**Hand-over: steering servo for radio-controlled cars**

The customer is a consumer brand that sells 1/10 and 1/8 scale cars and has its parts made under contract. It needs a high-torque, standard-size steering servo, fitted to one truck and sold as a spare: 20,000 a year. The receiver sends a pulse and the horn goes to that angle and holds it.

**Performance**
- 1.86 N m at stall on 7.4 V, rated 22 W; supply 6.0 to 8.4 V from the receiver.
- Working load: a 3 kg pull on a 20 mm horn.
- 60 degrees in 0.17 s or less, unloaded, at 7.4 V.
- At least 75 degrees of travel each way. Whatever the signal does, the horn must never pass 110 degrees.
- No more than 1 degree of free play at the horn.

**Fit**
- Drops straight into a 41 x 21 mm chassis opening, lead attached. Four M3 screws on 48.5 x 10 mm hold it.
- Shaft 10 mm from the middle of the hole pattern, along its length.
- At most 30 mm deep below the mounting face. Above it, at most 22 mm high and 23 mm wide, because steering links pass alongside.
- Horns are the 25-tooth, 5.9 mm type with an M3 x 6 screw, and need 4 mm of spline.
- Receiver up to 250 mm away; three-way plug for 0.64 mm square pins at 2.54 mm pitch, 3 A a contact.
- At most 80 g.

**Use**
- Mud, dust and splashes. No immersion rating is asked.
- A wheel jammed against a kerb must not burn the servo out.
- Drivers repair cars at the track, so the gears must be reachable with hand tools.

**The maker** is a small-gear and precision-parts shop. Its finest gear hob is module 0.3, and it can't grind a bore under 3 mm.

---

**What the horn asks of the motor**

Stall is the sizing case. On a 20 mm horn, 1.86 N m is 93 N. The 3 kg working pull is 0.59 N m, about a third of stall, so gears and bearings are sized at stall and the motor's heat at a third of it.

The opening leaves room for a brushed can motor 17 mm across and 19.5 long, standing upright. It gives 10 mN m at stall and 20,000 rpm at 7.4 V. Four meshes at 90% each pass about 65%, so I need at least 1.86 / (0.010 x 0.65) = 286 to 1. That leaves nothing for the lead's drop, and at 60% efficiency it gives only 1.72 N m. I settle on 323.9, which still gives 1.94 N m at 60%, and 20,000 / 323.9 = 61.7 rpm, or 60 degrees in 0.162 s.

Three meshes would save a gear. Equal steps of 6.9 need a 62-tooth last wheel, 31 mm across at module 0.5, against 23 mm of width. If the last step stays at 3.7, the other two need 9.4 each, and 9 teeth driving 85 at module 0.3 is still 25.5 mm across. So there are four: 9:51 and 11:49 at module 0.3, 10:35 at 0.4 and 9:33 at 0.5. A tenth tooth on the last pinion would give only 291.5 to 1. This pinion can spare it: 0.81 mm of steel stays round its bore, where the first gear's pinion, with a tooth less, would keep 0.23. A 36-tooth wheel in the third mesh would all but touch the output's hub.

**Folding the train over the motor**

The motor hangs under a gear deck with its pinion up, and the potentiometer hangs beside it under the output shaft. A lying motor would need a right-angle mesh. Upright, every axis is parallel, and the train folds back and forth between two pins: one on the motor's axis, one 9 mm along, with the output 10.75 mm further.

The motor's pinion stands where the second gear wants to turn. I put a hood over the pinion, with a window for the first wheel, and make the second wheel a cup that runs over the hood. Its pin is held in the hood's top.

The last mesh carries 1.86 / 0.00825 = 225 N. The teeth overlap by 3.45 mm of full height, so with a form factor of 0.3 the nominal root stress is 225 / (3.45 x 0.5 x 0.3) = 435 MPa. That rules out brass and plastics; the gears are case-hardened 16MnCr5. Only the motor pinion, with 7 N on its teeth, is brass. Small pinions get a positive profile shift of 0.4 against undercut, and their wheels the same negative shift, which keeps the centre distances. Only the output wheel differs: 9 and 33 teeth would stand 10.5 mm apart, so it gets a shift of +0.13 to suit 10.75. Its tips end at 17.5 mm across, 0.15 mm clear of the top case. At that size they would also strike the first gear's pinion, which reaches 0.3 mm above their lower edge: 8.75 + 2.07 = 10.82 mm of tip radius against 10.75 between the axes. So the lowest 0.45 mm of the output's teeth is stepped down to 17.1 mm across. That leaves 0.13 mm of air, also when the first gear floats up by its 0.15 mm, and the last mesh keeps its full height, which only begins above the step.

The three gears between motor and output are each a pinion and a wheel, turned and hobbed separately. The pinion's own teeth sit in a broached toothed hole in the wheel, so torque doesn't rest on a press fit. Their bores are too small for us to grind, so they are reamed to 2.03 before carburising and run greased on ground 2.01 pins of 100Cr6. With the last mesh as a point load, the long pin sees 240 N x 5.2 x 4.5 / 9.7 = 580 N mm, or 730 MPa; the wheel above brings it to just under 800. Hardened bearing steel yields near 1,700 MPa, so it takes that; fatigue under repeated stalls is to be tested.

**The output shaft**

Wheel, spline, stop lug and a blind pocket underneath make one piece. The pocket has flat sides and a closed end, so neither a lathe nor a broach makes it. At 20,000 a year metal injection moulding does, and moulds the teeth too, with 0.2 mm root radii. Bearing seats are ground afterwards. At the horn screw's thread the shaft carries 71 MPa in torsion (5.3 mm root, 3 mm bore).

Two ball bearings hold it, 8.45 mm apart: a 6 x 10 x 3 in the top case, and a 6 x 12 x 3 on a stand of the deck, inside a skirt under the teeth. With the horn's 93 N acting halfway up the spline, the upper one sees 152 N from the horn and 63 N from the mesh, 215 N. The lower sees 59 + 177 = 236 N. Static ratings are 218 and 295 N.

Software ends the travel at 90 degrees. At 95 a solid lug meets the side of a pocket in the top case. The faces share about 3.9 mm², so stall presses with 300 / 3.9 = 77 MPa, against a yield strength of 276 for 6061-T6.

**Reading the angle without play**

The potentiometer covers 220 degrees, enough for the 190 between stops. If its blade ran straight in a slot with 0.05 mm of clearance, it would lose about 2 degrees, twice the whole allowance. So an acetal coupler is pressed into the shaft's pocket. Its two jaws stand 0.05 mm a side closer than the blade and grip it, while the blade can still slide as the shaft floats.

**Four layers, and where the heat goes**

The case is a stack: bottom cover, centre case, deck, top case, held by four M2 x 30 screws from below.

- The top case is milled from 6061-T6 and anodised. It carries tabs, upper bearing, stops and screw threads.
- The centre case is extruded 6063-T6, sawn and milled. Holding the working load takes about 0.9 A. At the 1 A that the board allows for long, the motor gives off 1² x 2.5 = 2.5 W. A 1.4 mm nylon wall round the can would add some 17 K at best (2.5 x 0.0014 / (0.3 x 0.00067)). Aluminium with heat paste adds next to nothing. The section is constant along the motor, so extrusion suits it.
- Deck and cover are moulded in PA6-GF30. The deck has hood, stand, seats and locating lips that would be slow to mill. Brass bushes moulded into it hold the pins.

Each seam has a 0.5 mm rubber ring stretched round a spigot and squeezed 24%. There are rings on the shaft and the case screws, and a grommet on the lead.

**Getting the lead through the opening**

A lead leaving the end of the case would foul the opening. It comes out through a flush grommet and folds down into a gutter 2.2 mm deep. The price is a tight bend: a 1.4 mm core has 0.8 mm inside radius there. A folding test must show that the strands last, or the gutter must be deeper. The lead is 22 AWG and about 300 mm long; 0.6 m out and back at 0.053 ohm a metre drops 0.1 V at 3 A.

One board lies flat under the motor and is soldered to its terminals. The plug would allow 3 A, but that could turn the horn with 2.1 N m and put about 240 N on the upper bearing, which is rated 218. So each servo is stalled on a torque gauge at final test, and its current limit is set where the horn gives 1.86 N m: about 2.7 A at 65% efficiency, 2.9 A at 60%. The board folds back to 1 A after 3 s of overload, and shuts off at 70 °C. Three wires run up to the potentiometer; none crosses a moving joint.

**Building and opening it**

The first gear slides under the hood, then the short pin is pressed in and the long one pushed in by hand. A pressed long pin would lock the first gear in, so its foot is ground to 1.995 mm for the 2 mm bush. Those 0.005 mm of play shift the last pinion by less than half as much, which is 0.02 degrees at the horn. Lower bearing, motor and potentiometer join the deck, which drops onto the centre case. Second gear, output and third gear follow from above, then the top case, whose bushes slide over the pins by hand. The board is soldered from the open bottom, and grommet, cover and screws close the stack. For service the same four screws free the top case, and the third, output and second gears lift off. Pliers then draw the long pin by its top end, and the first gear rolls out sideways past the motor pinion, from under the hood and the lower bearing. Changing the motor means unsoldering the board.

**Check against the brief**

- Stall torque 1.86 N m: met by calculation, to be tested. 0.010 x 323.9 x 0.65 = 2.11, or 2.08 after the lead's drop. At 60% efficiency it is 0.010 x 323.9 x 0.60 = 1.94, or 1.92 after the drop, and board and contacts may then add about 75 milliohms before it falls under 1.86. The current limit stops it at 1.86 N m, for the upper bearing's sake. All this is for a cold motor: 30 K more in the winding adds 12% resistance and takes it below 1.86 even at 65%. A warm rating would need a stronger motor.
- 22 W at 7.4 V: met, 7.4 x 2.87 A = 21.2 W at 60% efficiency, and less at 65%. Supply of 6.0 to 8.4 V: met by the motor, rated to 8.4 V; the ratings of the board's parts are still to be checked.
- 3 kg at 20 mm: to be tested. 1 A gives about 0.70 N m against 0.59, or 0.65 at 60% efficiency. The heat of a long hold needs a test too.
- Speed: 0.162 s by calculation, which leaves just under 5% for the gears' drag; to be tested. From rest, bringing the 6 g rotor up to speed adds about 0.02 s, which misses 0.17. Does your time count from rest? Then it takes a faster motor.
- Travel: met, 90 degrees each way against 75. The hard stop at 95, short of the 110 allowed, holds against stall; a run into it at full speed is to be tested.
- Play: estimated at 0.6 degrees, with the long pin's 0.02, to be tested. The potentiometer may lose a further 0.25 degrees on reversal, more as the acetal creeps.
- Opening: met. The largest layer below the tabs is 40.4 x 20.2, so 0.3 and 0.4 mm a side. Hole pattern of 48.5 x 10 mm, and shaft 10 mm from its middle: met.
- Depth 27.2, height 19.4 with the shaft's float, width 20.2 mm, against 30, 22 and 23: met.
- Spline: met, 4.5 mm exposed, 4.1 of it at full depth below the tip's chamfer, with 6.5 mm of M3 thread. Plug, three ways at 2.54 mm and 3 A, and lead, about 300 mm for 250: met.
- Mass: estimated at 70 g, to be weighed.
- Mud and splashes, and a jammed wheel: to be tested.
- Gears reachable with hand tools: met for the first, second, third and output gears, with a screwdriver and pliers; missed for the motor pinion, which is changed with the motor. Would you accept the motor pinion as a workshop repair?
- Volume: the moulds and the extrusion suit 20,000 a year.

Two weak spots remain. The upper bearing is within 2% of its static rating at stall, so a crash or a shorter horn can dent it. Before release the top case needs a seat for a second 6 x 12 x 3, rated 295 N, with the stop's faces worked out afresh. The second gear has 0.02 mm of play over a 5.4 mm bore, so it can cock by 0.004 rad and load one end of its teeth. I estimate a peak flank pressure of 2,500 MPa at stall, and its wear needs a test. Case-hardened flanks endure only about 1,500, so its bore must first fit closer or its teeth be crowned.

design.py (build123d, millimetres) builds the pieces and their assembly, and ends with product, the parts list, where each made piece names the folder of its shop programs. Its other words: bodies: what moves as one, the first standing still; joins: how the copies of a body hold; joints: a tree, each at 0 in the pose drawn; stops: copies that meet at the end of a range; couples: gears, screws, belts and cables; cables: drawn only; order: each copy with the way it comes from, and how far; show: about six seconds of the product at work; yearly: how many are made in a year; spec: the ratings, loads, sizes and flows of such a product; drives: what moves each axis; tools: tool points with their payload. Part 1 of 2:

FILE: design.py
"""Standard-size steel-gear steering servo. x runs along the case toward the lead, z up from the bottom face."""
from collections import namedtuple
from math import acos, cos, pi, radians, sin, tan

from build123d import *


# The case is a stack of four layers
CASE_L, CASE_W, CASE_R = 40, 20, 1.5
COVER_H, CENTRE_H, DECK_H, TOP_H = 11.2, 14, 2, 10.8
CENTRE_Z = COVER_H
DECK_Z = CENTRE_Z + CENTRE_H
TOP_Z = DECK_Z + DECK_H
WALL = 1.4
DRAFT, ROOT_R = 0.5, 0.3  # of the mouldings
SCREW_X, SCREW_Y, SCREW_D, SCREW_L, SCREW_HOLE = 17.5, 7.5, 2, 30, 2.2
SCREWS = [(i * SCREW_X, j * SCREW_Y) for i, j in ((1, 1), (-1, 1), (-1, -1), (1, -1))]
COLUMN_R, LUG_H, LUG_PLAY, LEAD_IN = 2, 1.2, 0.1, 0.3  # lugs round the screws locate deck and cover in the centre case
# A ring in each seam, stretched 4% round a spigot and squeezed 24%. The spigot's corners are struck from the screws
SEAL_BORE, SEAL_CORD, SEAL_INSET, GROOVE_W, GROOVE_H = 33.5, 0.5, 0.95, 0.65, 0.38

# Gear train, 323.9 to 1, with 0.6 degrees of play at the output. thin: what a tooth gives to the backlash
Gear = namedtuple("Gear", "module teeth shift width thin")
MOTOR_PINION, WHEEL_1 = Gear(0.3, 9, 0.4, 2.3, 0.01), Gear(0.3, 51, -0.4, 1, 0.04)
PINION_1, WHEEL_2 = Gear(0.3, 11, 0.4, 3.25, 0.01), Gear(0.3, 49, -0.4, 1.5, 0.02)
PINION_2, WHEEL_3 = Gear(0.4, 10, 0.4, 5.4, 0.01), Gear(0.4, 35, -0.4, 2.2, 0.01)
PINION_3, OUTPUT = Gear(0.5, 9, 0.4, 6.25, 0.01), Gear(0.5, 33, 0.13, 4, 0.01)
PRESSURE_ANGLE, EDGE = 20, 0.1
TOOTH_ROOT_R = 0.2  # moulded into the output wheel; the hob rounds the roots of the other gears
PRESS, LIGHT_PRESS, SNUG = 0.02, 0.01, 0.005  # on the diameter: two interferences, and the play of a push fit
FLANK_PLAY, ROOT_PLAY = 0.01, 0.05  # of a pinion in its wheel, which is tight on the ground tips alone
OUTPUT_X = 10
LAST_CENTRES, OUTPUT_TIP_D = 10.75, 17.5  # unshifted, 9 and 33 teeth would stand at 10.5; the output's tips end short of the top case's wall
OUTPUT_STEP_D, OUTPUT_STEP_H = 17.1, 0.45  # the lower ends of the output's teeth pass the first pinion's tips
CENTRE_X = OUTPUT_X - LAST_CENTRES
MOTOR_X = CENTRE_X - WHEEL_1.module * (WHEEL_1.teeth + MOTOR_PINION.teeth) / 2
DECK_BUSH_BORE, PIN_PLAY, LONG_PIN_L, SHORT_PIN_L = 2, 0.02, 14, 9  # the ground pins dowel the top case to the deck; the short one is pressed into it, the long one pushed
PIN_D = DECK_BUSH_BORE + LIGHT_PRESS
TOP_BUSH_BORE = PIN_D + PIN_PLAY  # pressed into the top case, the bush closes to a push fit on its pin
PIN_BORE = PIN_D + PIN_PLAY
BUSH_D, BUSH_L, BUSH_PROUD = 3.5, 1.8, 0.2
BUSH_GROOVE_D, BUSH_GROOVE_W = 3, 0.9  # anchors the deck's bushes in the nylon
END_PLAY, FACE_PLAY, GEAR_GAP = 0.2, 0.05, 0.4  # each shaft floats by END_PLAY; wheels pass each other by GEAR_GAP at least
GEAR_1_Z = TOP_Z + BUSH_PROUD + FACE_PLAY
WHEEL_2_Z = GEAR_1_Z + WHEEL_1.width + GEAR_GAP
GEARS_TOP = GEAR_1_Z + PINION_1.width + FACE_PLAY + PINION_3.width
OUTPUT_Z = GEARS_TOP - WHEEL_3.width - GEAR_GAP - OUTPUT.width
PINION_2_Z = GEARS_TOP - PINION_2.width
CEILING_Z = GEARS_TOP + END_PLAY / 2 + BUSH_PROUD
DECK_BUSHES = [(CENTRE_X, 0, TOP_Z + BUSH_PROUD - BUSH_L), (MOTOR_X, 0, PINION_2_Z - END_PLAY / 2 - BUSH_L)]
TOP_BUSH_Z = CEILING_Z - BUSH_PROUD
PINS_TOP = TOP_BUSH_Z + BUSH_L - END_PLAY
CUP_D, CUP_BORE, CUP_LID, SPIGOT_2 = 9, 7, 1.3, 1.6  # the second wheel is a cup over the motor's hood
CUP_H = PINION_2_Z + SPIGOT_2 - WHEEL_2_Z

# Output shaft
SPLINE_D, SPLINE_ROOT, SPLINE_TEETH, SPLINE_LAND, SPLINE_L, SPLINE_CHAMFER = 5.9, 5.3, 25, 0.1, 5.1, 0.4  # the 25T horn standard
RAMP_ANGLE, RAMP_L, RAMP_R = 20, 0.6, 0.5  # in the boss the serrations run out on a cone, which leads the shaft's ring onto the journal (ISO 3601-2)
TIP_Z = 46.4
HORN_SCREW, HORN_THREAD_L, HORN_DRILL, HORN_DRILL_L = 3, 6.5, 2.5, 8  # takes an M3 x 6 horn screw
# MR106 and MR126: bore, outside, width. Stall on a 20 mm horn puts 215 and 236 N on them at most; their static ratings are 218 and 295 N
UPPER_BEARING, LOWER_BEARING = (6, 10, 3), (6, 12, 3)
UPPER_SEAT, STAND_SEAT = UPPER_BEARING[1] - LIGHT_PRESS, LOWER_BEARING[0] + 0.03  # each bearing's fixed ring is pressed home by its own face
JOURNAL, LOWER_SEAT = UPPER_BEARING[0] - SNUG, LOWER_BEARING[1] + SNUG  # the turning rings are push fits
LOWER_Z = WHEEL_2_Z  # the lower bearing lies just over the first wheel, in a skirt under the output's teeth
SKIRT_D, HUB_D, RELIEF_D, RUN_OUT_D, RELIEF_H = 14.4, 6.6, 10.2, 11.2, 0.25  # the outer ring bears on the land between relief and run-out
TRAVEL, STOP_AT = 90, 95  # the controller's travel ends 5 degrees short of each stop
STOP_R, STOP_W, STOP_H = 7.3, 3, 2.4  # the stop is a lug on the output wheel
SHAFT_RING_CORD, SHAFT_RING_D, SHAFT_RING_H, SHAFT_HOLE = 0.8, 7.3, 1, 6.2

# Coupler: a slotted insert in the output gear, stiff in twist. The potentiometer's blade is keyed between its lips without play, and can slide
KEY_L, KEY_W, KEY_R, KEY_H, KEY_PRESS = 3.2, 4, 0.8, 5.1, 0.05
KEY_Z = LOWER_Z + LOWER_BEARING[2] + RELIEF_H
BLADE_T, BLADE_L = 1.6, 2.4
COUPLER_BASE, FORK_L, FORK_ROOM, FORK_TAPER = 0.8, 3.8, 0.05, 1.5  # under its pressed base it tapers clear of the pocket, so that the jaws can give
JAW_L, JAW_GAP, JAW_GRIP, JAW_LIP = 2.7, 1.7, 0.05, 0.4  # each presses with 8 N

# Top case
TOP_L, TOP_W, TOP_CORNER, TOP_EDGE = 40.4, 20.2, 0.5, 0.3
TAB_L, TAB_W, TAB_H, TAB_R, TAB_ROOT_R = 55, 18, 3, 1.5, 2
MOUNT_X, MOUNT_Y, MOUNT_D, MOUNT_MOUTH, MOUNT_EDGE = 24.25, 5, 4.6, 3.3, 0.2  # standard servo bay, M3 screws on 48.5 x 10
ROOF_W, ROOF_H, ROOF_END, ROOF_EDGE = 18.4, 2.2, -16.6, 0.5
RECESS_X, RECESS_H, LOBE_D = -0.6, 0.25, 6.4
BOSS_D, BOSS_H, BOSS_EDGE = 12.6, 1.7, 0.35
ROOM_W, ROOM_H = 17.8, OUTPUT_Z + OUTPUT.width + GEAR_GAP - TOP_Z
LOFT_W, LOFT_END, STOP_POCKET_R, STOP_CORNER_R = 15.4, -8, 8.5, 1.3
SEAT_MOUTH = 10.8  # the way up to the bearing seat
TAP_L, TAP_DRILL, TAP_DRILL_L = 5.6, 1.6, 6.6
LABEL_L, LABEL_W, LABEL_T, LABEL_R, LABEL_X = 11, 16.2, 0.2, 1, -8.3

# Gear deck
LIP_W, LIP_H, LIP_PLAY = 0.8, 1, 0.02
HOOD_D, HOOD_BORE, HOOD_ROOM, WINDOW_X, WINDOW_D = 6.4, 4.3, 1.7, 1, 6.7
STAND_D, STAND_BORE, STAND_FLAT = 7.2, 3.2, 2.65  # the first wheel passes a flat on the stand's unloaded side
PAD_H, MOTOR_PAD_D, SCREW_PAD_D, BUSH_PAD_D = 1.2, 8.6, 4.4, 5.5
BRACE_W, BRACE_R = 1.4, 6.5  # three ribs brace the stand against the last mesh
POT_BOSS_H, POT_SOCKET_D, POT_BOSS_D, POT_PILOT, POT_PILOT_L, RIB_W = 3, 7, 3.6, 1.3, 4.2, 0.9

# Centre case
CRADLE_WALL, CRADLE_DROP, CRADLE_GAP, HORN_X, HORN_R, CRADLE_R, CHANNEL_D = 1.2, 1.4, 0.1, -15.2, 0.4, 0.9, 2.4

# Bottom cover
COVER_L, COVER_W, COVER_R = 40.2, 20.2, 1.6
RELIEF, RELIEF_DEPTH, RELIEF_R, RELIEF_EDGE, COVER_EDGE = 4.8, 2, 2.3, 0.3, 0.4
PRY_W, PRY_H, PRY_DEPTH = 1.2, 0.6, 0.5
RIM, LEDGE_WALL = 1.45, 1.2
SCREW_RING_CORD, SCREW_RING_D, SCREW_RING_H = 0.5, 2.8, 0.6  # seals on the screw's plain shank, squeezed 20%
GUTTER_W, GUTTER_DEPTH, GUTTER_WALL = 6.8, 2.2, 1.3  # the lead folds down into this gutter to pass a 41 x 21 servo bay
HEAD_W, NECK_W, NOTCH_H, NOTCH_TAPER = 9, 7, 3.6, 8  # the grommet lies flush in a tapered notch
FLANGE, MOUTH_W, NECK_SQUEEZE, CORE_HOLE, CORE_WEB = 0.9, 4.6, 0.3, 1.2, 0.7  # it is tight in the notch and grips the cores
SEAT_Z = COVER_H - GROOVE_H
FOAM_L, FOAM_W, FOAM_T, FOAM_R = 12, 8, 3, 1

# Motor, potentiometer and board
MOTOR_D, MOTOR_L, MOTOR_BOSS_D, MOTOR_BOSS_H, MOTOR_SHAFT = 17, 19.5, 5, 1.1, 1.5
MOTOR_Z = DECK_Z - PAD_H
MOTOR_SCREW_Y, MOTOR_SCREW_D, MOTOR_SCREW_L, MOTOR_THREAD_L, MOTOR_SCREW_HOLE, MOTOR_SCREW_SINK = 5.5, 1.6, 4, 1.6, 1.7, 3.5
MOTOR_SCREWS = [(MOTOR_X, y, MOTOR_Z + MOTOR_SCREW_L - MOTOR_THREAD_L) for y in (MOTOR_SCREW_Y, -MOTOR_SCREW_Y)]
MOTOR_TIP, MOTOR_PINION_BORE = 4.6, 1.45  # the pinion is pressed over the shaft's knurl
TERMINAL_Y, TERMINAL_W, TERMINAL_T, TERMINAL_L, TERMINAL_HOLE = 6, 1.2, 0.4, 1.8, 1.4
POT_L, POT_W, POT_H, POT_EAR_T, POT_SCREW_Y, POT_BUSH_D, POT_SHAFT = 11, 9.2, 4.6, 0.8, 6.4, 5, 3
POT_Z = DECK_Z - POT_BOSS_H
POT_SCREW_D, POT_SCREW_L = 1.7, 4.5
POT_LUG_X, POT_LUG_PITCH, POT_LUG_L, POT_WIRE, POT_BEND, POT_SLACK = 4, 2.5, 2, 0.7, 2.3, 8
BOARD_FROM, BOARD_TO, BOARD_W, BOARD_T, BOARD_NOTCH_R, BOARD_HOLE = -18, 16.2, 16.2, 1, 2.4, 5.4
BOARD_Z = MOTOR_Z - MOTOR_L - BOARD_T
LEAD_PADS, LEAD_HOLE = [(11.4, y) for y in (3.6, 1.2, -1.2)], 1  # signal, plus, ground
POT_PADS, POT_HOLE = [(x, 6.6) for x in (7.8, 9.8, 11.8)], 0.7  # ground, wiper, 3.3 V

# Lead and plug. The plug is the JR receiver type: three ways at 2.54 for 0.64 square pins
CORE_D, LEAD_Z = 1.4, 8.8
PLUG_L, PLUG_W, PLUG_T, PLUG_PITCH, PLUG_KEY = 14, 7.9, 2.6, 2.54, 0.6
GRIP_W, GRIP_L, GRIP_BACK_L, FLUTE_W, FLUTE_DEPTH = 8.8, 3.4, 5.2, 0.7, 0.15
WAY_W, WAY_T, MOUTH, NOSE_T = 1.8, 1.6, 1, 0.7
WINDOW_FROM, WINDOW_TO, LATCH_ROOT, LATCH_SLIT = 4.8, 6.8, 10.6, 0.7
PLUG_AT, PLUG_YAW, PLUG_PITCH_UP, PLUG_ROLL = (-48.2, -14.4, 7), -67, 10, 23
# The middle core as it lies: x, y, z, and the ribbon's twist from flat
LEAD_WAY = [(35, 1, 9.5, 35), (50, 4.5, 8.5, 60), (62, 12.5, 6, 85), (74, 23, 3, 90), (77, 34, 2.1, 90), (74, 50, 2.1, 90),
            (65, 67, 2.1, 90), (53, 80, 2.1, 90), (30, 90, 2.1, 90), (8, 93.5, 2.1, 90), (-16, 90.5, 2.1, 90), (-37, 80, 2.1, 90),
            (-52, 61.5, 2.1, 95), (-58.5, 44, 2.5, 100), (-61.5, 24, 3.8, 110), (-58, 11, 4.8, 115)]

BASE = (Align.CENTER, Align.CENTER, Align.MIN)
HANG = (Align.CENTER, Align.CENTER, Align.MAX)
DOWN = (0, 0, -1)


def level(z):
    return Plane.XY.offset(z)


def at_height(edges, z):
    return [e for e in edges if abs((e @ 0).Z - z) + abs((e @ 1).Z - z) < 0.01]


def polar(r, angle):
    return r * cos(angle), r * sin(angle)


def tip_d(gear):
    return gear.module * (gear.teeth + 2 + 2 * gear.shift)


def root_d(gear):
    return gear.module * (gear.teeth - 2.5 + 2 * gear.shift)


def spigot_d(pinion):
    """A pinion's tips are turned down to this where it enters its wheel."""
    return tip_d(pinion) - 2 * pinion.module


def tooth_gaps(gear, wider=0, root_r=0):
    """The involute gaps of a gear that has a tooth on +X."""
    alpha = radians(PRESSURE_ANGLE)
    base, root, tip = gear.module * gear.teeth / 2 * cos(alpha), root_d(gear) / 2, tip_d(gear) / 2 + 0.05 * gear.module
    half = (pi / 2 + 2 * gear.shift * tan(alpha) - (gear.thin - wider) / gear.module) / gear.teeth + tan(alpha) - alpha
    start, pitch = max(base, root + 1.2 * root_r), 2 * pi / gear.teeth  # a root radius needs a straight foot to run into
    flank = [(r, half - tan(acos(base / r)) + acos(base / r)) for r in (start + (tip - start) * k for k in (0, 0.4, 1))]
    near, far = [polar(r, a) for r, a in flank], [polar(r, pitch - a) for r, a in flank]
    foot = polar(root, flank[0][1]), polar(root, pitch - flank[0][1])
    with BuildSketch(mode=Mode.PRIVATE) as gap:
        with BuildLine():
            ThreePointArc(*near)
            Polyline(near[-1], polar(tip + gear.module, pitch / 2), far[-1])
            ThreePointArc(*far)
            ThreePointArc(foot[0], polar(root, pitch / 2), foot[1])
            if root < start:
                Line(foot[0], near[0])
                Line(foot[1], far[0])
        make_face()
        if root_r:
            fillet(gap.vertices().sort_by_distance((0, 0, 0))[:2], root_r)
    with BuildSketch(mode=Mode.PRIVATE) as gaps:
        with PolarLocations(0, gear.teeth):
            add(gap.sketch)
    return gaps.sketch


def socket(pinion):
    """The toothed hole of a wheel: tight on the tips of its pinion's spigot, clear of flanks and roots."""
    gaps = tooth_gaps(pinion, FLANK_PLAY)
    with BuildSketch(mode=Mode.PRIVATE) as hole:
        Circle((spigot_d(pinion) - LIGHT_PRESS) / 2)
        add(gaps, mode=Mode.SUBTRACT)
        Circle(root_d(pinion) / 2 + ROOT_PLAY)
    return hole.sketch


def half_section(*points):
    """A turned outline of (diameter, z) points, to revolve about Z."""
    with BuildSketch(Plane.XZ, mode=Mode.PRIVATE) as outline:
        Polygon(*[(d / 2, z) for d, z in points], align=None)
    return outline.sketch


def seal_line(outward=0):
    """The spigot that a seam's ring is stretched round, or a line so far outside it."""
    with BuildSketch(mode=Mode.PRIVATE) as line:
        r = CASE_W / 2 - SCREW_Y - SEAL_INSET + outward
        RectangleRounded(2 * (SCREW_X + r), 2 * (SCREW_Y + r), r)
    return line.sketch


def corners(radius, size=10):
    """The four corners of the case, each reaching radius past its screw."""
    with BuildSketch(mode=Mode.PRIVATE) as blocks:
        with GridLocations(2 * (SCREW_X - radius) + size, 2 * (SCREW_Y - radius) + size, 2, 2):
            RectangleRounded(size, size, radius)
    return blocks.sketch


def lugs():
    """Four lugs that stand on z = 0 and enter the corners of the centre case."""
    outer, inner = corners(COLUMN_R), corners(SCREW_HOLE / 2 + 0.1)
    room = CASE_L - 2 * (WALL + LUG_PLAY), CASE_W - 2 * (WALL + LUG_PLAY)
    with BuildPart(mode=Mode.PRIVATE) as pilot:
        Box(*room, LUG_H, align=BASE)
        chamfer(pilot.edges().group_by(Axis.Z)[-1], LEAD_IN)
        extrude(outer - inner, amount=LUG_H, mode=Mode.INTERSECT)
    return pilot.part


def stadium(x0, x1, width):
    with BuildSketch(mode=Mode.PRIVATE) as shape:
        with Locations(((x0 + x1) / 2, 0)):
            SlotCenterToCenter(x1 - x0, width)
    return shape.sketch


def top_outline():
    """The top case in plan, with its tabs."""
    x, y = TOP_L / 2 - TOP_CORNER, TOP_W / 2
    quarter = [(x, y), (x + y - TAB_W / 2, TAB_W / 2), (TAB_L / 2, TAB_W / 2)]
    half = [(a, -b) for a, b in quarter] + quarter[::-1]
    with BuildSketch(mode=Mode.PRIVATE) as plan:
        Polygon(*half, *[(-a, -b) for a, b in half], align=None)
        fillet([v for v in plan.vertices() if abs(v.X) > TAB_L / 2 - 1], TAB_R)
        fillet([v for v in plan.vertices() if x + 0.1 < abs(v.X) < MOUNT_X], TAB_ROOT_R)
    return plan.sketch


def mount_slot():
    """A mounting hole about the origin, which narrows to its mouth at the tab's end on +X."""
    r, end = MOUNT_D / 2, TAB_L / 2 - MOUNT_X
    with BuildSketch(mode=Mode.PRIVATE) as slot:
        with BuildLine():
            ThreePointArc((0, r), (-r, 0), (0, -r))
            for side in (1, -1):
                TangentArc((0, side * r), (end, side * MOUNT_MOUTH / 2), tangent=(1, 0))
            Polyline((end, MOUNT_MOUTH / 2), (end + 1, 0), (end, -MOUNT_MOUTH / 2))
        make_face()
    return slot.sketch


def stop_pocket():
    """The stop lug sweeps this sector, and meets its two straight sides face to face."""
    with BuildSketch(mode=Mode.PRIVATE) as pocket:
        for side in (1, -1):
            with Locations(Rot(Z=side * (STOP_AT - 90))), Locations((-STOP_W / 2, 0)):
                Rectangle(CASE_W, CASE_W, align=(Align.MIN, Align.CENTER))
        Circle(STOP_POCKET_R, mode=Mode.INTERSECT)
        fillet([v for v in pocket.vertices() if v.X < 0 and abs(v.Y) > STOP_W], STOP_CORNER_R)
    return pocket.sketch.moved(Location((OUTPUT_X, 0)))


def slope_bevel(side):
    """The plane of the chamfer between the roof's slope and its side."""
    slope, flank = Vector(-1, 0, 1).normalized(), Vector(0, side, 0)
    return Plane(origin=(ROOF_END, side * (ROOF_W / 2 - ROOF_EDGE), TOP_H), z_dir=slope + flank)


def make_top_case():
    plan, stops, slot = top_outline(), stop_pocket(), mount_slot()
    room, loft_room = stadium(MOTOR_X, OUTPUT_X, ROOM_W), stadium(LOFT_END, CENTRE_X, LOFT_W)
    roof_z, ceiling = TOP_H + ROOF_H, CEILING_Z - TOP_Z
    with BuildPart() as roof:
        with BuildSketch(level(TOP_H)):
            with Locations((OUTPUT_X, 0)):
                Circle(ROOF_W / 2)
                Rectangle(OUTPUT_X - ROOF_END, ROOF_W, align=(Align.MAX, Align.CENTER))
        extrude(amount=ROOF_H)
        chamfer(roof.edges().group_by(Axis.Z)[-1].sort_by(Axis.X)[1:], ROOF_EDGE)
        for plane in (Plane(origin=(ROOF_END, 0, TOP_H), z_dir=(-1, 0, 1)), slope_bevel(1), slope_bevel(-1)):
            split(bisect_by=plane, keep=Keep.BOTTOM)
        with BuildSketch(level(roof_z)):  # label recess
            with Locations((RECESS_X, 0)):
                Rectangle(TOP_L, TOP_W, align=(Align.MAX, Align.CENTER))
            with Locations((CENTRE_X, 0)):
                Circle(LOBE_D / 2)
        extrude(amount=-RECESS_H, mode=Mode.SUBTRACT)
        with Locations((OUTPUT_X, 0, roof_z)):
            Cylinder(BOSS_D / 2, BOSS_H, align=BASE)
        chamfer(roof.edges().group_by(Axis.Z)[-1], BOSS_EDGE)
    with BuildPart() as case:
        Box(TOP_L, TOP_W, TOP_H, align=BASE)
        chamfer(case.edges().filter_by(Axis.Z), TOP_CORNER)
        chamfer(case.edges().group_by(Axis.Z)[-1], TOP_EDGE)
        extrude(plan, amount=TAB_H, dir=(0, 0, 1))
        add(roof.part)
        with BuildSketch():  # mounting holes, open to the ends
            with PolarLocations(MOUNT_X, 2), GridLocations(0, 2 * MOUNT_Y, 1, 2):
                add(slot)
        extrude(amount=TAB_H, mode=Mode.SUBTRACT)
        chamfer(case.edges(Select.LAST).filter_by(GeomType.CIRCLE).filter_by_position(Axis.Z, TAB_H, TAB_H), MOUNT_EDGE)
        extrude(room, amount=ROOM_H, mode=Mode.SUBTRACT)
        extrude(loft_room, amount=ceiling, mode=Mode.SUBTRACT)
        extrude(stops, amount=ceiling, mode=Mode.SUBTRACT)
        with Locations((OUTPUT_X, 0)):  # bearing seat, ring seat and shaft hole
            Cylinder(SEAT_MOUTH / 2, ceiling, align=BASE, mode=Mode.SUBTRACT)
            with Locations((0, 0, ceiling)):
                Cone(UPPER_SEAT / 2 + LEAD_IN, UPPER_SEAT / 2, LEAD_IN, align=BASE, mode=Mode.SUBTRACT)
            Cylinder(UPPER_SEAT / 2, ceiling + UPPER_BEARING[2], align=BASE, mode=Mode.SUBTRACT)
            Cylinder(SHAFT_RING_D / 2, ceiling + UPPER_BEARING[2] + SHAFT_RING_H, align=BASE, mode=Mode.SUBTRACT)
            Cylinder(SHAFT_HOLE / 2, roof_z + BOSS_H, align=BASE, mode=Mode.SUBTRACT)
        with Locations((CENTRE_X, 0), (MOTOR_X, 0)):
            Cylinder(BUSH_D / 2, ceiling + BUSH_L - BUSH_PROUD, align=BASE, mode=Mode.SUBTRACT)
        with Locations(*SCREWS):  # M2
            Cylinder(SCREW_D / 2, TAP_L, align=BASE, mode=Mode.SUBTRACT)
            Cylinder(TAP_DRILL / 2, TAP_DRILL_L, align=BASE, mode=Mode.SUBTRACT)
    return case.part


def hood_room():
    """The motor pinion's room in the deck, with its window toward the first wheel."""
    with BuildPart(mode=Mode.PRIVATE) as room:
        with BuildSketch(level(-PAD_H)):
            with Locations((MOTOR_X, 0)):
                Circle(WINDOW_D / 2)
            with Locations((MOTOR_X + WINDOW_X, 0)):
                Rectangle(WINDOW_D, WINDOW_D, align=(Align.MIN, Align.CENTER), mode=Mode.INTERSECT)
            with Locations((MOTOR_X, 0)):
                Circle(HOOD_BORE / 2)
        extrude(amount=PAD_H + DECK_H + HOOD_ROOM, taper=DRAFT)
        with Locations((MOTOR_X, 0, -PAD_H)):
            Cylinder(MOTOR_BOSS_D / 2 + 0.03, PAD_H + 0.2, align=BASE)
    return room.part


def stand_bore():
    """The potentiometer's socket, and the way of its shaft up through the bearing stand."""
    top = LOWER_Z + LOWER_BEARING[2] - FACE_PLAY - DECK_Z
    outline = half_section((0, -POT_BOSS_H), (POT_BUSH_D + 0.6, -POT_BOSS_H), (POT_BUSH_D + 0.06, LEAD_IN - POT_BOSS_H), (POT_BUSH_D + 0.06, 0),
                           (STAND_BORE + 2 * top * tan(radians(DRAFT)), 0), (STAND_BORE, top), (0, top))
    with BuildPart(mode=Mode.PRIVATE) as bore:
        revolve(outline, Axis.Z)
    return bore.part.moved(Location((OUTPUT_X, 0, 0)))


def deck_inserts():
    bush = make_deck_bush()
    return [bush.moved(Location((x, y, z - DECK_Z))) for x, y, z in DECK_BUSHES]


def make_gear_deck():
    groove, feet, hood, bore, inserts = seal_line(GROOVE_W) - seal_line(), lugs(), hood_room(), stand_bore(), deck_inserts()
    lip_w = ROOM_W - 2 * LIP_PLAY
    lip, inside_lip = stadium(MOTOR_X, OUTPUT_X, lip_w), stadium(MOTOR_X, OUTPUT_X, lip_w - 2 * LIP_W)
    stand, hood_top = LOWER_Z - DECK_Z, PINION_2_Z - END_PLAY / 2 - BUSH_PROUD - DECK_Z
    with BuildPart() as deck:
        extrude(lip, amount=DECK_H + LIP_H)  # two lips locate the top case
        chamfer(deck.edges().group_by(Axis.Z)[-1], LEAD_IN)
        extrude(inside_lip, amount=DECK_H + LIP_H, mode=Mode.SUBTRACT)
        with Locations((MOTOR_X, 0)):
            Box(OUTPUT_X - MOTOR_X, CASE_W, CASE_W, align=(Align.MIN, Align.CENTER, Align.CENTER), mode=Mode.SUBTRACT)
        with BuildSketch():
            RectangleRounded(TOP_L, TOP_W, CASE_R)
        extrude(amount=DECK_H)
        add(feet.rotate(Axis.X, 180))
        with BuildSketch(level(DECK_H)):  # hood over the motor pinion, which carries the second gear
            with Locations((MOTOR_X, 0)):
                Circle(HOOD_D / 2)
        extrude(amount=hood_top - DECK_H, taper=DRAFT)
        fillet(at_height(deck.edges(Select.LAST), DECK_H), ROOT_R)
        with BuildSketch(level(DECK_H)):  # stand of the lower bearing
            with Locations((OUTPUT_X, 0)):
                Circle(STAND_D / 2)
        extrude(amount=stand - DECK_H, taper=DRAFT)
        fillet(at_height(deck.edges(Select.LAST), DECK_H), ROOT_R)
        with BuildSketch(level(DECK_H)):
            with Locations((OUTPUT_X, 0)):
                SlotOverall(2 * BRACE_R, BRACE_W, rotation=90)
                SlotOverall(BRACE_R, BRACE_W, align=(Align.MIN, Align.CENTER))
        extrude(amount=stand - DECK_H - GEAR_GAP, taper=DRAFT)
        with Locations((OUTPUT_X, 0, stand)):
            Cylinder(STAND_SEAT / 2, LOWER_BEARING[2] - FACE_PLAY, align=BASE)
        chamfer(deck.edges(Select.LAST).group_by(Axis.Z)[-1], LEAD_IN)
        with BuildSketch(level(DECK_H)):  # flat for the first wheel
            with Locations((OUTPUT_X - STAND_FLAT, 0)):
                Rectangle(STAND_FLAT, 2 * STAND_D, align=(Align.MAX, Align.CENTER))
        extrude(amount=stand + LOWER_BEARING[2], taper=-DRAFT, mode=Mode.SUBTRACT)
        with BuildSketch():  # pads for the motor's face and under the bush
            with Locations((MOTOR_X, 0)):
                Circle(MOTOR_PAD_D / 2)
                SlotCenterToCenter(2 * MOTOR_SCREW_Y, SCREW_PAD_D, rotation=90)
            with Locations((CENTRE_X, 0)):
                Circle(BUSH_PAD_D / 2)
        extrude(amount=-PAD_H)
        fillet(at_height(deck.edges(Select.LAST), 0), ROOT_R)
        with BuildSketch():  # seat of the potentiometer
            with Locations((OUTPUT_X, 0)):
                Circle(POT_SOCKET_D / 2)
                Rectangle(RIB_W, 2 * POT_SCREW_Y)
                with GridLocations(0, 2 * POT_SCREW_Y, 1, 2):
                    Circle(POT_BOSS_D / 2)
        extrude(amount=-POT_BOSS_H)
        fillet(at_height(deck.edges(Select.LAST), 0), ROOT_R)
        add([hood, bore, *inserts], mode=Mode.SUBTRACT)
        with Locations((OUTPUT_X, POT_SCREW_Y, -POT_BOSS_H), (OUTPUT_X, -POT_SCREW_Y, -POT_BOSS_H)):
            Cylinder(POT_PILOT / 2, POT_PILOT_L, align=BASE, mode=Mode.SUBTRACT)
        with Locations(*[(x, y, z - DECK_Z) for x, y, z in MOTOR_SCREWS]):
            Cylinder(MOTOR_SCREW_HOLE / 2, MOTOR_SCREW_L, align=HANG, mode=Mode.SUBTRACT)
            Cylinder(MOTOR_SCREW_SINK / 2, DECK_H, align=BASE, mode=Mode.SUBTRACT)
        for x, length in ((CENTRE_X, LONG_PIN_L), (MOTOR_X, SHORT_PIN_L)):  # the pins stop on the floors of these holes
            with Locations((x, 0, PINS_TOP - DECK_Z)):
                Cylinder(DECK_BUSH_BORE / 2, length, align=HANG, mode=Mode.SUBTRACT)
        with Locations(*SCREWS):
            Cylinder(SCREW_HOLE / 2, DECK_H, align=BASE, mode=Mode.SUBTRACT)
        extrude(groove, amount=GROOVE_H, mode=Mode.SUBTRACT)
        extrude(level(DECK_H) * groove, amount=-GROOVE_H, mode=Mode.SUBTRACT)
    return deck.part


def centre_section():
    """The extruded section: motor cradle, room for the electrics, and a screw channel in each corner."""
    x, y, bore = CASE_L / 2 - WALL, CASE_W / 2 - WALL, MOTOR_D / 2 + CRADLE_GAP
    with BuildSketch(mode=Mode.PRIVATE) as electrics:
        with Locations((MOTOR_X, 0)):
            Rectangle(x - MOTOR_X, 2 * y, align=(Align.MIN, Align.CENTER))
            Circle(bore + CRADLE_WALL, mode=Mode.SUBTRACT)
        fillet([v for v in electrics.vertices() if v.X < CENTRE_X and abs(v.Y) > 1], CRADLE_R)
        fillet([v for v in electrics.vertices() if v.X > SCREW_X], CHANNEL_D / 2)
        with Locations((COVER_L / 2 - GUTTER_DEPTH - GUTTER_WALL, 0)):  # this rib's end presses the grommet home
            SlotOverall(CASE_W, WALL, align=(Align.MIN, Align.CENTER), mode=Mode.SUBTRACT)
        fillet([v for v in electrics.vertices() if v.X > SCREW_X and abs(v.Y) < WALL], HORN_R)
    with BuildSketch(mode=Mode.PRIVATE) as end_room:  # the cradle is open toward the end wall, between two horns
        with Locations((-x, 0)):
            Rectangle(x + HORN_X, 2 * y, align=(Align.MIN, Align.CENTER))
        fillet(end_room.vertices().group_by(Axis.X)[-1], HORN_R)
        fillet(end_room.vertices().group_by(Axis.X)[0], CHANNEL_D / 2)
    with BuildSketch(mode=Mode.PRIVATE) as section:
        RectangleRounded(CASE_L, CASE_W, CASE_R)
        add([electrics.sketch, end_room.sketch], mode=Mode.SUBTRACT)
        with Locations((MOTOR_X, 0)):
            Circle(bore, mode=Mode.SUBTRACT)
        with Locations(*SCREWS):
            Circle(CHANNEL_D / 2, mode=Mode.SUBTRACT)
        fillet([v for v in section.vertices() if abs(v.X - HORN_X) < 0.01 and abs(v.Y) < SCREW_Y], HORN_R)
    return section.sketch


def make_centre_case():
    section, spigot = centre_section(), seal_line()
    with BuildPart() as case:
        extrude(section, amount=CENTRE_H)
        extrude(section & spigot, amount=GROOVE_H, dir=DOWN)  # carries the lower seam's ring
        with BuildSketch(level(CENTRE_H)):  # the cradle is sunk under the deck's pads
            with Locations((WALL - CASE_L / 2, 0)):
                RectangleRounded(CASE_L / 2 + OUTPUT_X, CASE_W - 2 * WALL, CHANNEL_D / 2, align=(Align.MIN, Align.CENTER))
        extrude(amount=-CRADLE_DROP, mode=Mode.SUBTRACT)
    return case.part


def cover_body():
    """The outside of the bottom cover, with the reliefs and holes for the screws and the lead's gutter."""
    with BuildPart(mode=Mode.PRIVATE) as body:
        with BuildSketch(level(COVER_H)):
            RectangleRounded(COVER_L, COVER_W, COVER_R)
        extrude(amount=COVER_H, dir=DOWN, taper=DRAFT)
        with BuildSketch():
            with GridLocations(CASE_L, CASE_W, 2, 2):
                RectangleRounded(2 * RELIEF, 2 * RELIEF, RELIEF_R)
        extrude(amount=RELIEF_DEPTH, mode=Mode.SUBTRACT)
        rims = [e for e in body.edges(Select.LAST) if e.center().Z > 0.1 and min(COVER_L / 2 - abs(e.center().X), COVER_W / 2 - abs(e.center().Y)) < 0.7]
        fillet(rims, RELIEF_EDGE)
        fillet(body.edges().group_by(Axis.Z)[0], COVER_EDGE)
        with BuildSketch(level(SEAT_Z - NOTCH_H)):
            with Locations((COVER_L / 2, 0)):
                RectangleRounded(2 * GUTTER_DEPTH, GUTTER_W, ROOT_R)
        extrude(amount=COVER_H, dir=DOWN, taper=-DRAFT, mode=Mode.SUBTRACT)
        with Locations(*[(x, y, RELIEF_DEPTH) for x, y in SCREWS]):
            Cylinder(SCREW_RING_D / 2, SCREW_RING_H, align=BASE, mode=Mode.SUBTRACT)
            Cone(SCREW_HOLE / 2 + (COVER_H - RELIEF_DEPTH) * tan(radians(DRAFT)), SCREW_HOLE / 2, COVER_H - RELIEF_DEPTH, align=BASE, mode=Mode.SUBTRACT)
    return body.part


def notch(width, height, x, top):
    """A section of the grommet or of its notch, across the lead at x; it narrows downward from top."""
    with BuildSketch(Plane.YZ.offset(x), mode=Mode.PRIVATE) as shape:
        with Locations((0, top)):
            Trapezoid(width, height, 90 - NOTCH_TAPER, rotation=180, align=(Align.CENTER, Align.MIN))
    return shape.sketch


def make_bottom_cover():
    body, seat, pilots = cover_body(), seal_line(GROOVE_W), lugs()
    columns, ledges = corners(COLUMN_R + COVER_H * tan(radians(DRAFT))), corners(RELIEF_R + LEDGE_WALL)
    flare = 2 * GROOVE_H * tan(radians(NOTCH_TAPER))
    head, neck = (notch(width + flare, NOTCH_H + GROOVE_H, COVER_L / 2, COVER_H) for width in (HEAD_W, NECK_W))
    with BuildPart() as room:
        with BuildSketch(level(COVER_H)):
            with Locations((RIM - COVER_L / 2, 0)):
                RectangleRounded(COVER_L - RIM - GUTTER_DEPTH - GUTTER_WALL, COVER_W - 2 * RIM, ROOT_R, align=(Align.MIN, Align.CENTER))
        extrude(amount=COVER_H - WALL, dir=DOWN, taper=DRAFT)
        extrude(columns, amount=COVER_H, taper=DRAFT, mode=Mode.SUBTRACT)
        extrude(ledges, amount=RELIEF_DEPTH + LEDGE_WALL, mode=Mode.SUBTRACT)
        fillet(at_height(room.edges(), WALL), ROOT_R)
    with BuildPart() as cover:
        add(body)
        add(room.part, mode=Mode.SUBTRACT)
        extrude(level(COVER_H) * seat, amount=-GROOVE_H, mode=Mode.SUBTRACT)  # takes the centre case's spigot with its ring
        with Locations((0, 0, SEAT_Z)):
            add(pilots)
        extrude(head, amount=GUTTER_DEPTH, dir=(-1, 0, 0), mode=Mode.SUBTRACT)
        extrude(neck, amount=GUTTER_DEPTH + 2 * GUTTER_WALL, dir=(-1, 0, 0), mode=Mode.SUBTRACT)
        with Locations((-COVER_L / 2, 0, COVER_H)):  # pry notch
            Box(2 * PRY_DEPTH, PRY_W, PRY_H, align=HANG, mode=Mode.SUBTRACT)
    return cover.part


def lead_way():
    """The three cores side by side, through the grommet."""
    with BuildPart(mode=Mode.PRIVATE) as way:
        with BuildSketch(Plane.YZ):
            Rectangle(2 * CORE_D, CORE_WEB)
            with GridLocations(CORE_D, 0, 3, 1):
                Circle(CORE_HOLE / 2)
        extrude(amount=-(GUTTER_DEPTH + GUTTER_WALL + FLANGE))
    return way.part


def make_grommet():
    """Origin: on the lead's middle core, in the outer face of the cover."""
    way, top, inward = lead_way(), SEAT_Z - LEAD_Z, (-1, 0, 0)
    head, neck = (notch(width + NECK_SQUEEZE, NOTCH_H + NECK_SQUEEZE, 0, top) for width in (HEAD_W, NECK_W))
    flange = notch(NECK_W + 2 * FLANGE, NOTCH_H + FLANGE, -GUTTER_DEPTH - GUTTER_WALL, top)
    with BuildPart() as grommet:
        extrude(head, amount=GUTTER_DEPTH, dir=inward)
        extrude(neck, amount=GUTTER_DEPTH + GUTTER_WALL, dir=inward)
        extrude(flange, amount=FLANGE, dir=inward)
        with Locations((0, 0, top)):  # carries the cover's lip on across the notch
            Box((COVER_L - CASE_L) / 2 + SEAL_INSET - GROOVE_W, HEAD_W + NECK_SQUEEZE, GROOVE_H, align=(Align.MAX, Align.CENTER, Align.MIN))
        with Locations((0, 0, CORE_D / 2)):  # the mouth is open to the gutter
            Box(2 * GUTTER_DEPTH, MOUTH_W, NOTCH_H, align=HANG, mode=Mode.SUBTRACT)
        add(way, mode=Mode.SUBTRACT)
    return grommet.part


def spline_points():
    """The outline of the 25 serrations."""
    pitch, tip, root = 2 * pi / SPLINE_TEETH, SPLINE_LAND / SPLINE_D, SPLINE_LAND / SPLINE_ROOT
    tooth = ((SPLINE_D, -tip), (SPLINE_D, tip), (SPLINE_ROOT, pitch / 2 - root), (SPLINE_ROOT, pitch / 2 + root))
    return [polar(d / 2, k * pitch + a) for k in range(SPLINE_TEETH) for d, a in tooth]


def output_journal(stock):
    """The journal of the upper bearing and the shaft's ring, with the ring's rounded lead-in."""
    slope, hub, end = tan(radians(RAMP_ANGLE)), CEILING_Z - END_PLAY - OUTPUT_Z, TIP_Z - SPLINE_L - OUTPUT_Z
    r, corner = JOURNAL / 2 + stock, end - stock / slope
    with BuildPart(mode=Mode.PRIVATE) as journal:
        with Locations((0, 0, corner)):
            Cylinder(r, corner - hub, align=HANG)
            Cone(r, JOURNAL / 2 - RAMP_L * slope, end + RAMP_L - corner, align=BASE)
        fillet(at_height(journal.edges(), corner), RAMP_R)
    return journal.part


def output_gear(stock=0):
    """Origin: under the teeth. stock: what the moulding carries on journal and bearing seat, a side."""
    tip, hub, outer, face = TIP_Z - OUTPUT_Z, CEILING_Z - END_PLAY - OUTPUT_Z, OUTPUT_TIP_D, OUTPUT.width
    journal, seat, skirt, floor = output_journal(stock), LOWER_SEAT - 2 * stock, LOWER_Z - OUTPUT_Z, KEY_Z - OUTPUT_Z
    land = floor - RELIEF_H
    blank = half_section((0, floor), (RELIEF_D, floor), (RELIEF_D, land), (RUN_OUT_D, land), (RUN_OUT_D, floor), (seat, floor), (seat, skirt + LEAD_IN + stock),
                         (LOWER_SEAT + 2 * LEAD_IN, skirt), (SKIRT_D, skirt), (SKIRT_D, 0), (OUTPUT_STEP_D, 0), (OUTPUT_STEP_D, OUTPUT_STEP_H), (outer, OUTPUT_STEP_H), (outer, face - EDGE), (outer - 2 * EDGE, face),
                         (HUB_D, face), (HUB_D, hub), (SPLINE_D + 0.02, hub), (SPLINE_D + 0.02, tip - SPLINE_CHAMFER), (SPLINE_D - 2 * SPLINE_CHAMFER, tip), (0, tip))
    gaps = tooth_gaps(OUTPUT, root_r=TOOTH_ROOT_R)
    with BuildPart() as gear:
        revolve(blank, Axis.Z)
        extrude(gaps, amount=face, dir=(0, 0, 1), mode=Mode.SUBTRACT)
        with BuildSketch(level(tip)):
            Circle(HUB_D / 2)
            Polygon(*spline_points(), align=None, mode=Mode.SUBTRACT)
        extrude(amount=-SPLINE_L, mode=Mode.SUBTRACT)
        add(journal)
        with BuildSketch(level(face)):  # stop lug
            Rectangle(STOP_R, STOP_W, align=(Align.MIN, Align.CENTER))
            Circle(STOP_R, mode=Mode.INTERSECT)
        extrude(amount=STOP_H)
        with BuildSketch(level(floor)):  # pocket for the coupler
            RectangleRounded(KEY_L, KEY_W, KEY_R)
        extrude(amount=KEY_H, mode=Mode.SUBTRACT)
        chamfer(at_height(gear.edges(Select.LAST), floor), LEAD_IN)
    return gear.part


def make_output_gear():
    moulding = output_gear()
    with BuildPart() as gear:
        add(moulding)
        with Locations((0, 0, TIP_Z - OUTPUT_Z)):  # M3 for the horn screw
            CounterSinkHole(HORN_SCREW / 2, HORN_SCREW / 2 + 0.2, HORN_THREAD_L, 90)
            Hole(HORN_DRILL / 2, HORN_DRILL_L)
    return gear.part


def make_coupler():
    """Origin: the middle of its base, where the fork begins. The jaws are drawn free, each closer than the blade by JAW_GRIP."""
    inner, lip = JAW_GAP / 2, BLADE_T / 2 - JAW_GRIP
    with BuildPart() as coupler:
        with BuildSketch():
            RectangleRounded(KEY_L + KEY_PRESS, KEY_W + KEY_PRESS, KEY_R + KEY_PRESS / 2)
        extrude(amount=COUPLER_BASE)
        chamfer(coupler.edges().group_by(Axis.Z)[-1], 2 * EDGE)
        with BuildSketch():
            RectangleRounded(KEY_L - 2 * FORK_ROOM, KEY_W - 2 * FORK_ROOM, KEY_R - FORK_ROOM)
        extrude(amount=FORK_L, dir=DOWN, taper=FORK_TAPER)
        with BuildSketch(Plane.YZ.shift_origin((0, 0, -FORK_L))):  # the slot, with a lip on each jaw
            Polygon((0, 0), (inner, 0), (lip, LEAD_IN), (lip, LEAD_IN + JAW_LIP), (inner, 2 * LEAD_IN + JAW_LIP), (inner, JAW_L - inner), (0, JAW_L - inner), align=None)
            mirror(about=Plane.YZ)
            with Locations((0, JAW_L - inner)):
                Circle(inner)
        extrude(amount=KEY_L, both=True, mode=Mode.SUBTRACT)
    return coupler.part


def pinion(gear, spigot):
    """A pinion whose lower end, its tips turned down, is pressed into its wheel."""
    outer, small, length = tip_d(gear), spigot_d(gear), gear.width
    blank = half_section((PIN_BORE, 0), (small - 2 * LEAD_IN, 0), (small, LEAD_IN), (small, spigot), (outer, spigot), (outer, length - EDGE), (outer - 2 * EDGE, length), (PIN_BORE, length))
    gaps = tooth_gaps(gear)
    with BuildPart() as part:
        revolve(blank, Axis.Z)
        extrude(gaps, amount=length, dir=(0, 0, 1), mode=Mode.SUBTRACT)
    return part.part


def make_first_pinion():
    return pinion(PINION_1, WHEEL_1.width)


def make_second_pinion():
    return pinion(PINION_2, SPIGOT_2)


def make_third_pinion():
    return pinion(PINION_3, WHEEL_3.width)


def flat_wheel(gear, its_pinion):
    gaps, hole = tooth_gaps(gear), socket(its_pinion)
    with BuildPart() as wheel:
        Cylinder(tip_d(gear) / 2, gear.width, align=BASE)
        extrude(gaps, amount=gear.width, dir=(0, 0, 1), mode=Mode.SUBTRACT)
        extrude(hole, amount=gear.width, dir=(0, 0, 1), mode=Mode.SUBTRACT)
    return wheel.part


def make_first_wheel():
    return flat_wheel(WHEEL_1, PINION_1)


def make_third_wheel():
    return flat_wheel(WHEEL_3, PINION_3)


def make_second_wheel():
    gaps, hole = tooth_gaps(WHEEL_2), socket(PINION_2)
    with BuildPart() as wheel:
        Cylinder(tip_d(WHEEL_2) / 2, WHEEL_2.width, align=BASE)
        Cylinder(CUP_D / 2, CUP_H, align=BASE)
        chamfer(wheel.edges().group_by(Axis.Z)[-1], LEAD_IN)
        Cylinder(CUP_BORE / 2, CUP_H - CUP_LID, align=BASE, mode=Mode.SUBTRACT)
        extrude(gaps, amount=WHEEL_2.width, dir=(0, 0, 1), mode=Mode.SUBTRACT)
        extrude(hole, amount=CUP_H, dir=(0, 0, 1), mode=Mode.SUBTRACT)
    return wheel.part


def make_motor_pinion():
    gaps = tooth_gaps(MOTOR_PINION)
    with BuildPart() as part:
        Cylinder(tip_d(MOTOR_PINION) / 2, MOTOR_PINION.width, align=BASE)
        chamfer(part.edges().filter_by(GeomType.CIRCLE), EDGE)
        Hole(MOTOR_PINION_BORE / 2)
        extrude(gaps, amount=MOTOR_PINION.width, dir=(0, 0, 1), mode=Mode.SUBTRACT)
    return part.part

def gear_pin(length):
    with BuildPart() as pin:
        Cylinder(PIN_D / 2, length, align=BASE)
        chamfer(pin.edges().filter_by(GeomType.CIRCLE), 2 * EDGE)
    return pin.part


def make_long_gear_pin():
    """Its foot is a push fit in the deck's bush, so that pliers can draw it."""
    pin = gear_pin(LONG_PIN_L)
    with BuildPart() as stepped:
        add(pin)
        with BuildSketch():
            Circle(PIN_D)
            Circle((DECK_BUSH_BORE - SNUG) / 2, mode=Mode.SUBTRACT)
        extrude(amount=GEAR_1_Z - PINS_TOP + LONG_PIN_L, mode=Mode.SUBTRACT)
    return stepped.part


def make_short_gear_pin():
    return gear_pin(SHORT_PIN_L)


def make_pin_bush():
    with BuildPart() as bush:
        Cylinder((BUSH_D + PRESS) / 2, BUSH_L, align=BASE)
        chamfer(bush.edges().filter_by(GeomType.CIRCLE), 2 * EDGE)
        Hole(TOP_BUSH_BORE / 2)
    return bush.part


def make_deck_bush():
    with BuildPart() as bush:
        Cylinder(BUSH_D / 2, BUSH_L, align=BASE)
        with BuildSketch(level((BUSH_L - BUSH_GROOVE_W) / 2)):
            Circle(BUSH_D)
            Circle(BUSH_GROOVE_D / 2, mode=Mode.SUBTRACT)
        extrude(amount=BUSH_GROOVE_W, mode=Mode.SUBTRACT)
        Hole(DECK_BUSH_BORE / 2)
    return bush.part


def board_outline():
    notches = corners(BOARD_NOTCH_R)
    with BuildSketch(mode=Mode.PRIVATE) as outline:
        with Locations((BOARD_FROM, 0)):
            Rectangle(BOARD_TO - BOARD_FROM, BOARD_W, align=(Align.MIN, Align.CENTER))
        add(notches, mode=Mode.SUBTRACT)
    return outline.sketch


def make_board():
    outline = board_outline()
    with BuildPart() as board:
        extrude(outline, amount=BOARD_T)
        for places, d in (([(MOTOR_X, 0)], BOARD_HOLE), ([(MOTOR_X, TERMINAL_Y), (MOTOR_X, -TERMINAL_Y)], TERMINAL_HOLE), (LEAD_PADS, LEAD_HOLE), (POT_PADS, POT_HOLE)):
            with Locations(*places):
                Hole(d / 2)
    return board.part


def make_foam_pad():
    with BuildPart() as pad:
        with BuildSketch():
            RectangleRounded(FOAM_L, FOAM_W, FOAM_R)
        extrude(amount=FOAM_T)
    return pad.part


def make_label():
    with BuildPart() as label:
        with BuildSketch():
            RectangleRounded(LABEL_L, LABEL_W, LABEL_R)
        extrude(amount=LABEL_T)
    return label.part


# Bought parts

def make_motor_can():
    """Origin: the middle of the front face."""
    with BuildPart() as can:
        Cylinder(MOTOR_D / 2, MOTOR_L, align=HANG)
        fillet(can.edges().filter_by(GeomType.CIRCLE), 0.6)
        Cylinder(MOTOR_BOSS_D / 2, MOTOR_BOSS_H, align=BASE)
        chamfer(can.edges().group_by(Axis.Z)[-1], LEAD_IN)
        with Locations((0, 0, -MOTOR_L)):
            Cylinder(MOTOR_BOSS_D / 2, BOARD_T - 0.1, align=HANG)
            with GridLocations(0, 2 * TERMINAL_Y, 1, 2):
                Box(TERMINAL_W, TERMINAL_T, TERMINAL_L, align=HANG)
        with Locations((0, 0, -0.8)):  # between the magnets
            Cylinder(6.2, MOTOR_L - 2.8, align=HANG, mode=Mode.SUBTRACT)
        with GridLocations(0, 2 * MOTOR_SCREW_Y, 1, 2):  # two tapped collars
            Cylinder(MOTOR_SCREW_D, MOTOR_THREAD_L, align=HANG)
            Hole(MOTOR_SCREW_D / 2, MOTOR_THREAD_L + 0.8)
        with Locations((4.5, 0)):
            Hole(0.8, 1)
        Hole(MOTOR_SHAFT / 2 + 0.015)
    return can.part


def make_motor_rotor():
    with BuildPart() as rotor:
        with Locations((0, 0, MOTOR_TIP)):
            Cylinder(MOTOR_SHAFT / 2, MOTOR_TIP + MOTOR_L + 0.6, align=HANG)
        chamfer(rotor.edges().filter_by(GeomType.CIRCLE), 0.15)
        with Locations((0, 0, -2)):  # armature
            Cylinder(5.9, 11.5, align=HANG)
        with Locations((0, 0, -0.85)):  # spacer and commutator
            Cylinder(1.6, MOTOR_L - 2.9, align=HANG)
    return rotor.part


def make_potentiometer():
    """Origin: on the shaft, in the mounting face."""
    with BuildPart() as pot:
        with BuildSketch():
            RectangleRounded(POT_L, POT_W, 1)
        extrude(amount=-POT_H)
        with BuildSketch():
            SlotCenterToCenter(2 * POT_SCREW_Y, POT_BOSS_D, rotation=90)
        extrude(amount=-POT_EAR_T)
        Cylinder(POT_BUSH_D / 2, POT_BOSS_H - 0.2, align=BASE)
        with GridLocations(0, 2 * POT_SCREW_Y, 1, 2):
            Hole(POT_SCREW_D / 2 + 0.1)
        with Locations((0, 0, 1 - POT_H)):
            Cylinder(POT_SHAFT / 2 + 0.02, 2 * POT_H, align=BASE, mode=Mode.SUBTRACT)
            Cylinder(4, POT_H - 2, align=BASE, mode=Mode.SUBTRACT)
        with Locations((POT_LUG_X, 0, -POT_H)):
            with GridLocations(0, POT_LUG_PITCH, 1, 3):
                Box(0.3, 1, POT_LUG_L, align=HANG)
    return pot.part


def make_potentiometer_shaft():
    blade = LOWER_Z + LOWER_BEARING[2] - POT_Z
    with BuildPart() as shaft:
        with Locations((0, 0, 1.05 - POT_H)):  # wiper carrier
            Cylinder(3.8, POT_H - 2.1, align=BASE)
        with Locations((0, 0, -POT_H / 2)):
            Cylinder(POT_SHAFT / 2, blade + BLADE_L + POT_H / 2, align=BASE)
        with Locations((0, 0, blade)):
            with GridLocations(0, BLADE_T + POT_SHAFT, 1, 2):
                Box(2 * POT_SHAFT, POT_SHAFT, BLADE_L, align=BASE, mode=Mode.SUBTRACT)
        chamfer(shaft.edges().group_by(Axis.Z)[-1].filter_by(GeomType.LINE), LEAD_IN)
    return shaft.part


def inner_ring(bore, outside, width):
    with BuildPart() as ring:
        Cylinder(bore / 2 + (outside - bore) / 8, width, align=BASE)
        Hole(bore / 2)
    return ring.part


def outer_ring(bore, outside, width):
    """With its balls."""
    shield, rim = bore + (outside - bore) / 4 + 0.05, outside - (outside - bore) / 4
    outline = half_section((shield, 0.2), (rim, 0.2), (rim, 0), (outside - 2 * EDGE, 0), (outside, EDGE), (outside, width - EDGE), (outside - 2 * EDGE, width),
                           (rim, width), (rim, width - 0.2), (shield, width - 0.2))
    with BuildPart() as ring:
        revolve(outline, Axis.Z)
    return ring.part


def pan_screw(d, length, head_d, head_h, point):
    rim = 0.45 * head_h
    with BuildPart() as screw:
        with BuildSketch(Plane.XZ):
            with BuildLine():
                Polyline((0.3 * head_d, head_h), (0, head_h), (0, -length), (point[0] / 2, -length), (d / 2, point[1] - length), (d / 2, 0), (head_d / 2, 0), (head_d / 2, rim))
                TangentArc((head_d / 2, rim), (0.3 * head_d, head_h), tangent=(0, 1))
            make_face()
        revolve(axis=Axis.Z)
        with BuildSketch(level(head_h)):  # cross recess
            Rectangle(head_d / 2, head_d / 8)
            Rectangle(head_d / 8, head_d / 2)
        extrude(amount=-0.6 * head_h, mode=Mode.SUBTRACT)
    return screw.part


def o_ring(bore, cord):
    with BuildPart() as ring:
        Torus((bore + cord) / 2, cord / 2)
    return ring.part


def make_seam_seal():
    """An O-ring as it lies stretched round its spigot."""
    path = seal_line(SEAL_CORD / 2).wire()
    with BuildPart() as seal:
        with BuildSketch(Plane(origin=path @ 0, z_dir=path % 0)):
            Circle(SEAL_CORD / 2)
        sweep(path=path)
    return seal.part


def make_plug_housing():
    """Origin: the middle of the nose, which points along +x; the latches face -y."""
    rear = (Align.MAX, Align.CENTER, Align.CENTER)
    ways = [(0, 0, k * PLUG_PITCH) for k in (1, 0, -1)]
    with BuildPart() as plug:
        Box(PLUG_L, PLUG_T, PLUG_W, align=rear)
        chamfer(plug.edges().filter_by(Axis.X).group_by(Axis.Y)[-1], PLUG_KEY)  # these key it in the receiver
        with Locations((-PLUG_L, 0, 0)):  # the grip runs further forward at the back
            Box(GRIP_L, PLUG_T, GRIP_W, align=(Align.MIN, Align.CENTER, Align.CENTER))
            Box(GRIP_BACK_L, PLUG_T / 2, GRIP_W, align=(Align.MIN, Align.MIN, Align.CENTER))
        with Locations(*ways):
            Box(NOSE_T, MOUTH, MOUTH, align=rear, mode=Mode.SUBTRACT)
            with Locations((-NOSE_T, 0, 0)):
                Box(PLUG_L, WAY_T, WAY_W, align=rear, mode=Mode.SUBTRACT)
        chamfer([e for e in plug.edges().group_by(Axis.X)[-1] if abs(e.length - MOUTH) < 0.01], LEAD_IN)
        with BuildSketch(Plane.XZ.offset(PLUG_T / 2)):  # window and slits that free the three latches
            with Locations((-WINDOW_FROM, 0)):
                Rectangle(WINDOW_TO - WINDOW_FROM, PLUG_W, align=(Align.MAX, Align.CENTER))
                with GridLocations(0, PLUG_PITCH, 1, 4):
                    Rectangle(LATCH_ROOT - WINDOW_FROM, LATCH_SLIT, align=(Align.MAX, Align.CENTER))
        extrude(amount=-(PLUG_T - WAY_T) / 2 - 0.2, mode=Mode.SUBTRACT)
        with BuildSketch(Plane.XZ.offset(PLUG_T / 2)):  # the two inner slits run on as flutes in the grip
            with Locations((-LATCH_ROOT, 0)), GridLocations(0, PLUG_PITCH, 1, 2):
                Rectangle(PLUG_L, FLUTE_W, align=(Align.MAX, Align.CENTER))
        extrude(amount=-FLUTE_DEPTH, mode=Mode.SUBTRACT)
    return plug.part


def make_plug_contact():
    rear = (Align.MAX, Align.CENTER, Align.CENTER)
    with BuildPart() as contact:
        with Locations((-NOSE_T, 0, 0)):
            Box(WINDOW_TO - NOSE_T, WAY_T, WAY_W - 0.1, align=rear)
            Box(WINDOW_TO - NOSE_T - 0.3, 0.64, 0.64, align=rear, mode=Mode.SUBTRACT)
        with Locations((-WINDOW_FROM - 0.1, -WAY_T / 2, 0)):  # the lug that the latch holds
            Box(WINDOW_TO - WINDOW_FROM - 0.2, 0.7, WAY_W - 0.3, align=rear)
        with BuildSketch(Plane.YZ.offset(-WINDOW_TO)):  # crimp barrel
            Circle(0.6)
        extrude(amount=WINDOW_TO + 2 - PLUG_L)
    return contact.part


PLUG = Location(PLUG_AT) * Rot(Z=PLUG_YAW) * Rot(Y=-PLUG_PITCH_UP) * Rot(X=PLUG_ROLL)


def lead_core(k):
    """The way of one core from its pad to its contact. k: 1 signal, 0 plus, -1 ground."""
    pad = LEAD_PADS[1 - k]
    rear, barrel = ((PLUG * Pos(x, 0, k * PLUG_PITCH)).position for x in (-PLUG_L - 1, 2 - PLUG_L))
    inward = tuple((barrel - rear).normalized())
    middle = [Vector(COVER_L / 2 + 1, 0, LEAD_Z), *(Vector(p[:3]) for p in LEAD_WAY), (PLUG * Pos(-PLUG_L - 1, 0, 0)).position]
    way = [((*pad, BOARD_Z + BOARD_T), (0, 0, 1)), ((COVER_L / 2 - GUTTER_DEPTH - GUTTER_WALL - FLANGE, k * CORE_D, LEAD_Z), (1, 0, 0)), ((middle[0].X, k * CORE_D, LEAD_Z), (1, 0, 0))]
    for before, here, after, (*_, twist) in zip(middle, middle[1:], middle[2:], LEAD_WAY):
        ahead = ((here - before).normalized() + (after - here).normalized()).normalized()
        left = Vector(0, 0, 1).cross(ahead).normalized()
        across = left * cos(radians(twist)) + ahead.cross(left) * sin(radians(twist))
        way.append((tuple(here + across * k * CORE_D), tuple(ahead)))
    return [["case", at, heading] for at, heading in way + [(tuple(rear), inward), (tuple(barrel), inward)]]


def pot_wire(k):
    """The way of one wire from its lug to its pad, with a loop that lets the board lie beside the case to be soldered."""
    x, y, z = OUTPUT_X + POT_LUG_X, k * POT_LUG_PITCH, POT_Z - POT_H - POT_LUG_L
    loop = [(0, 0, 0, DOWN), (0, 1, 1, (-1, 0, 0)), (POT_SLACK, 1, 1, (-1, 0, 0)), (POT_SLACK, 2, 2, DOWN), (POT_SLACK, 1, 3, (1, 0, 0))]
    way = [((x - run - back * POT_BEND, y, z - drop * POT_BEND), heading) for run, back, drop, heading in loop]
    return [["case", at, heading] for at, heading in way + [((*POT_PADS[1 - k], BOARD_Z + BOARD_T), DOWN)]]


if __name__ == "__main__":
    bush, deck_bush, seal, contact = make_pin_bush(), make_deck_bush(), make_seam_seal(), make_plug_contact()
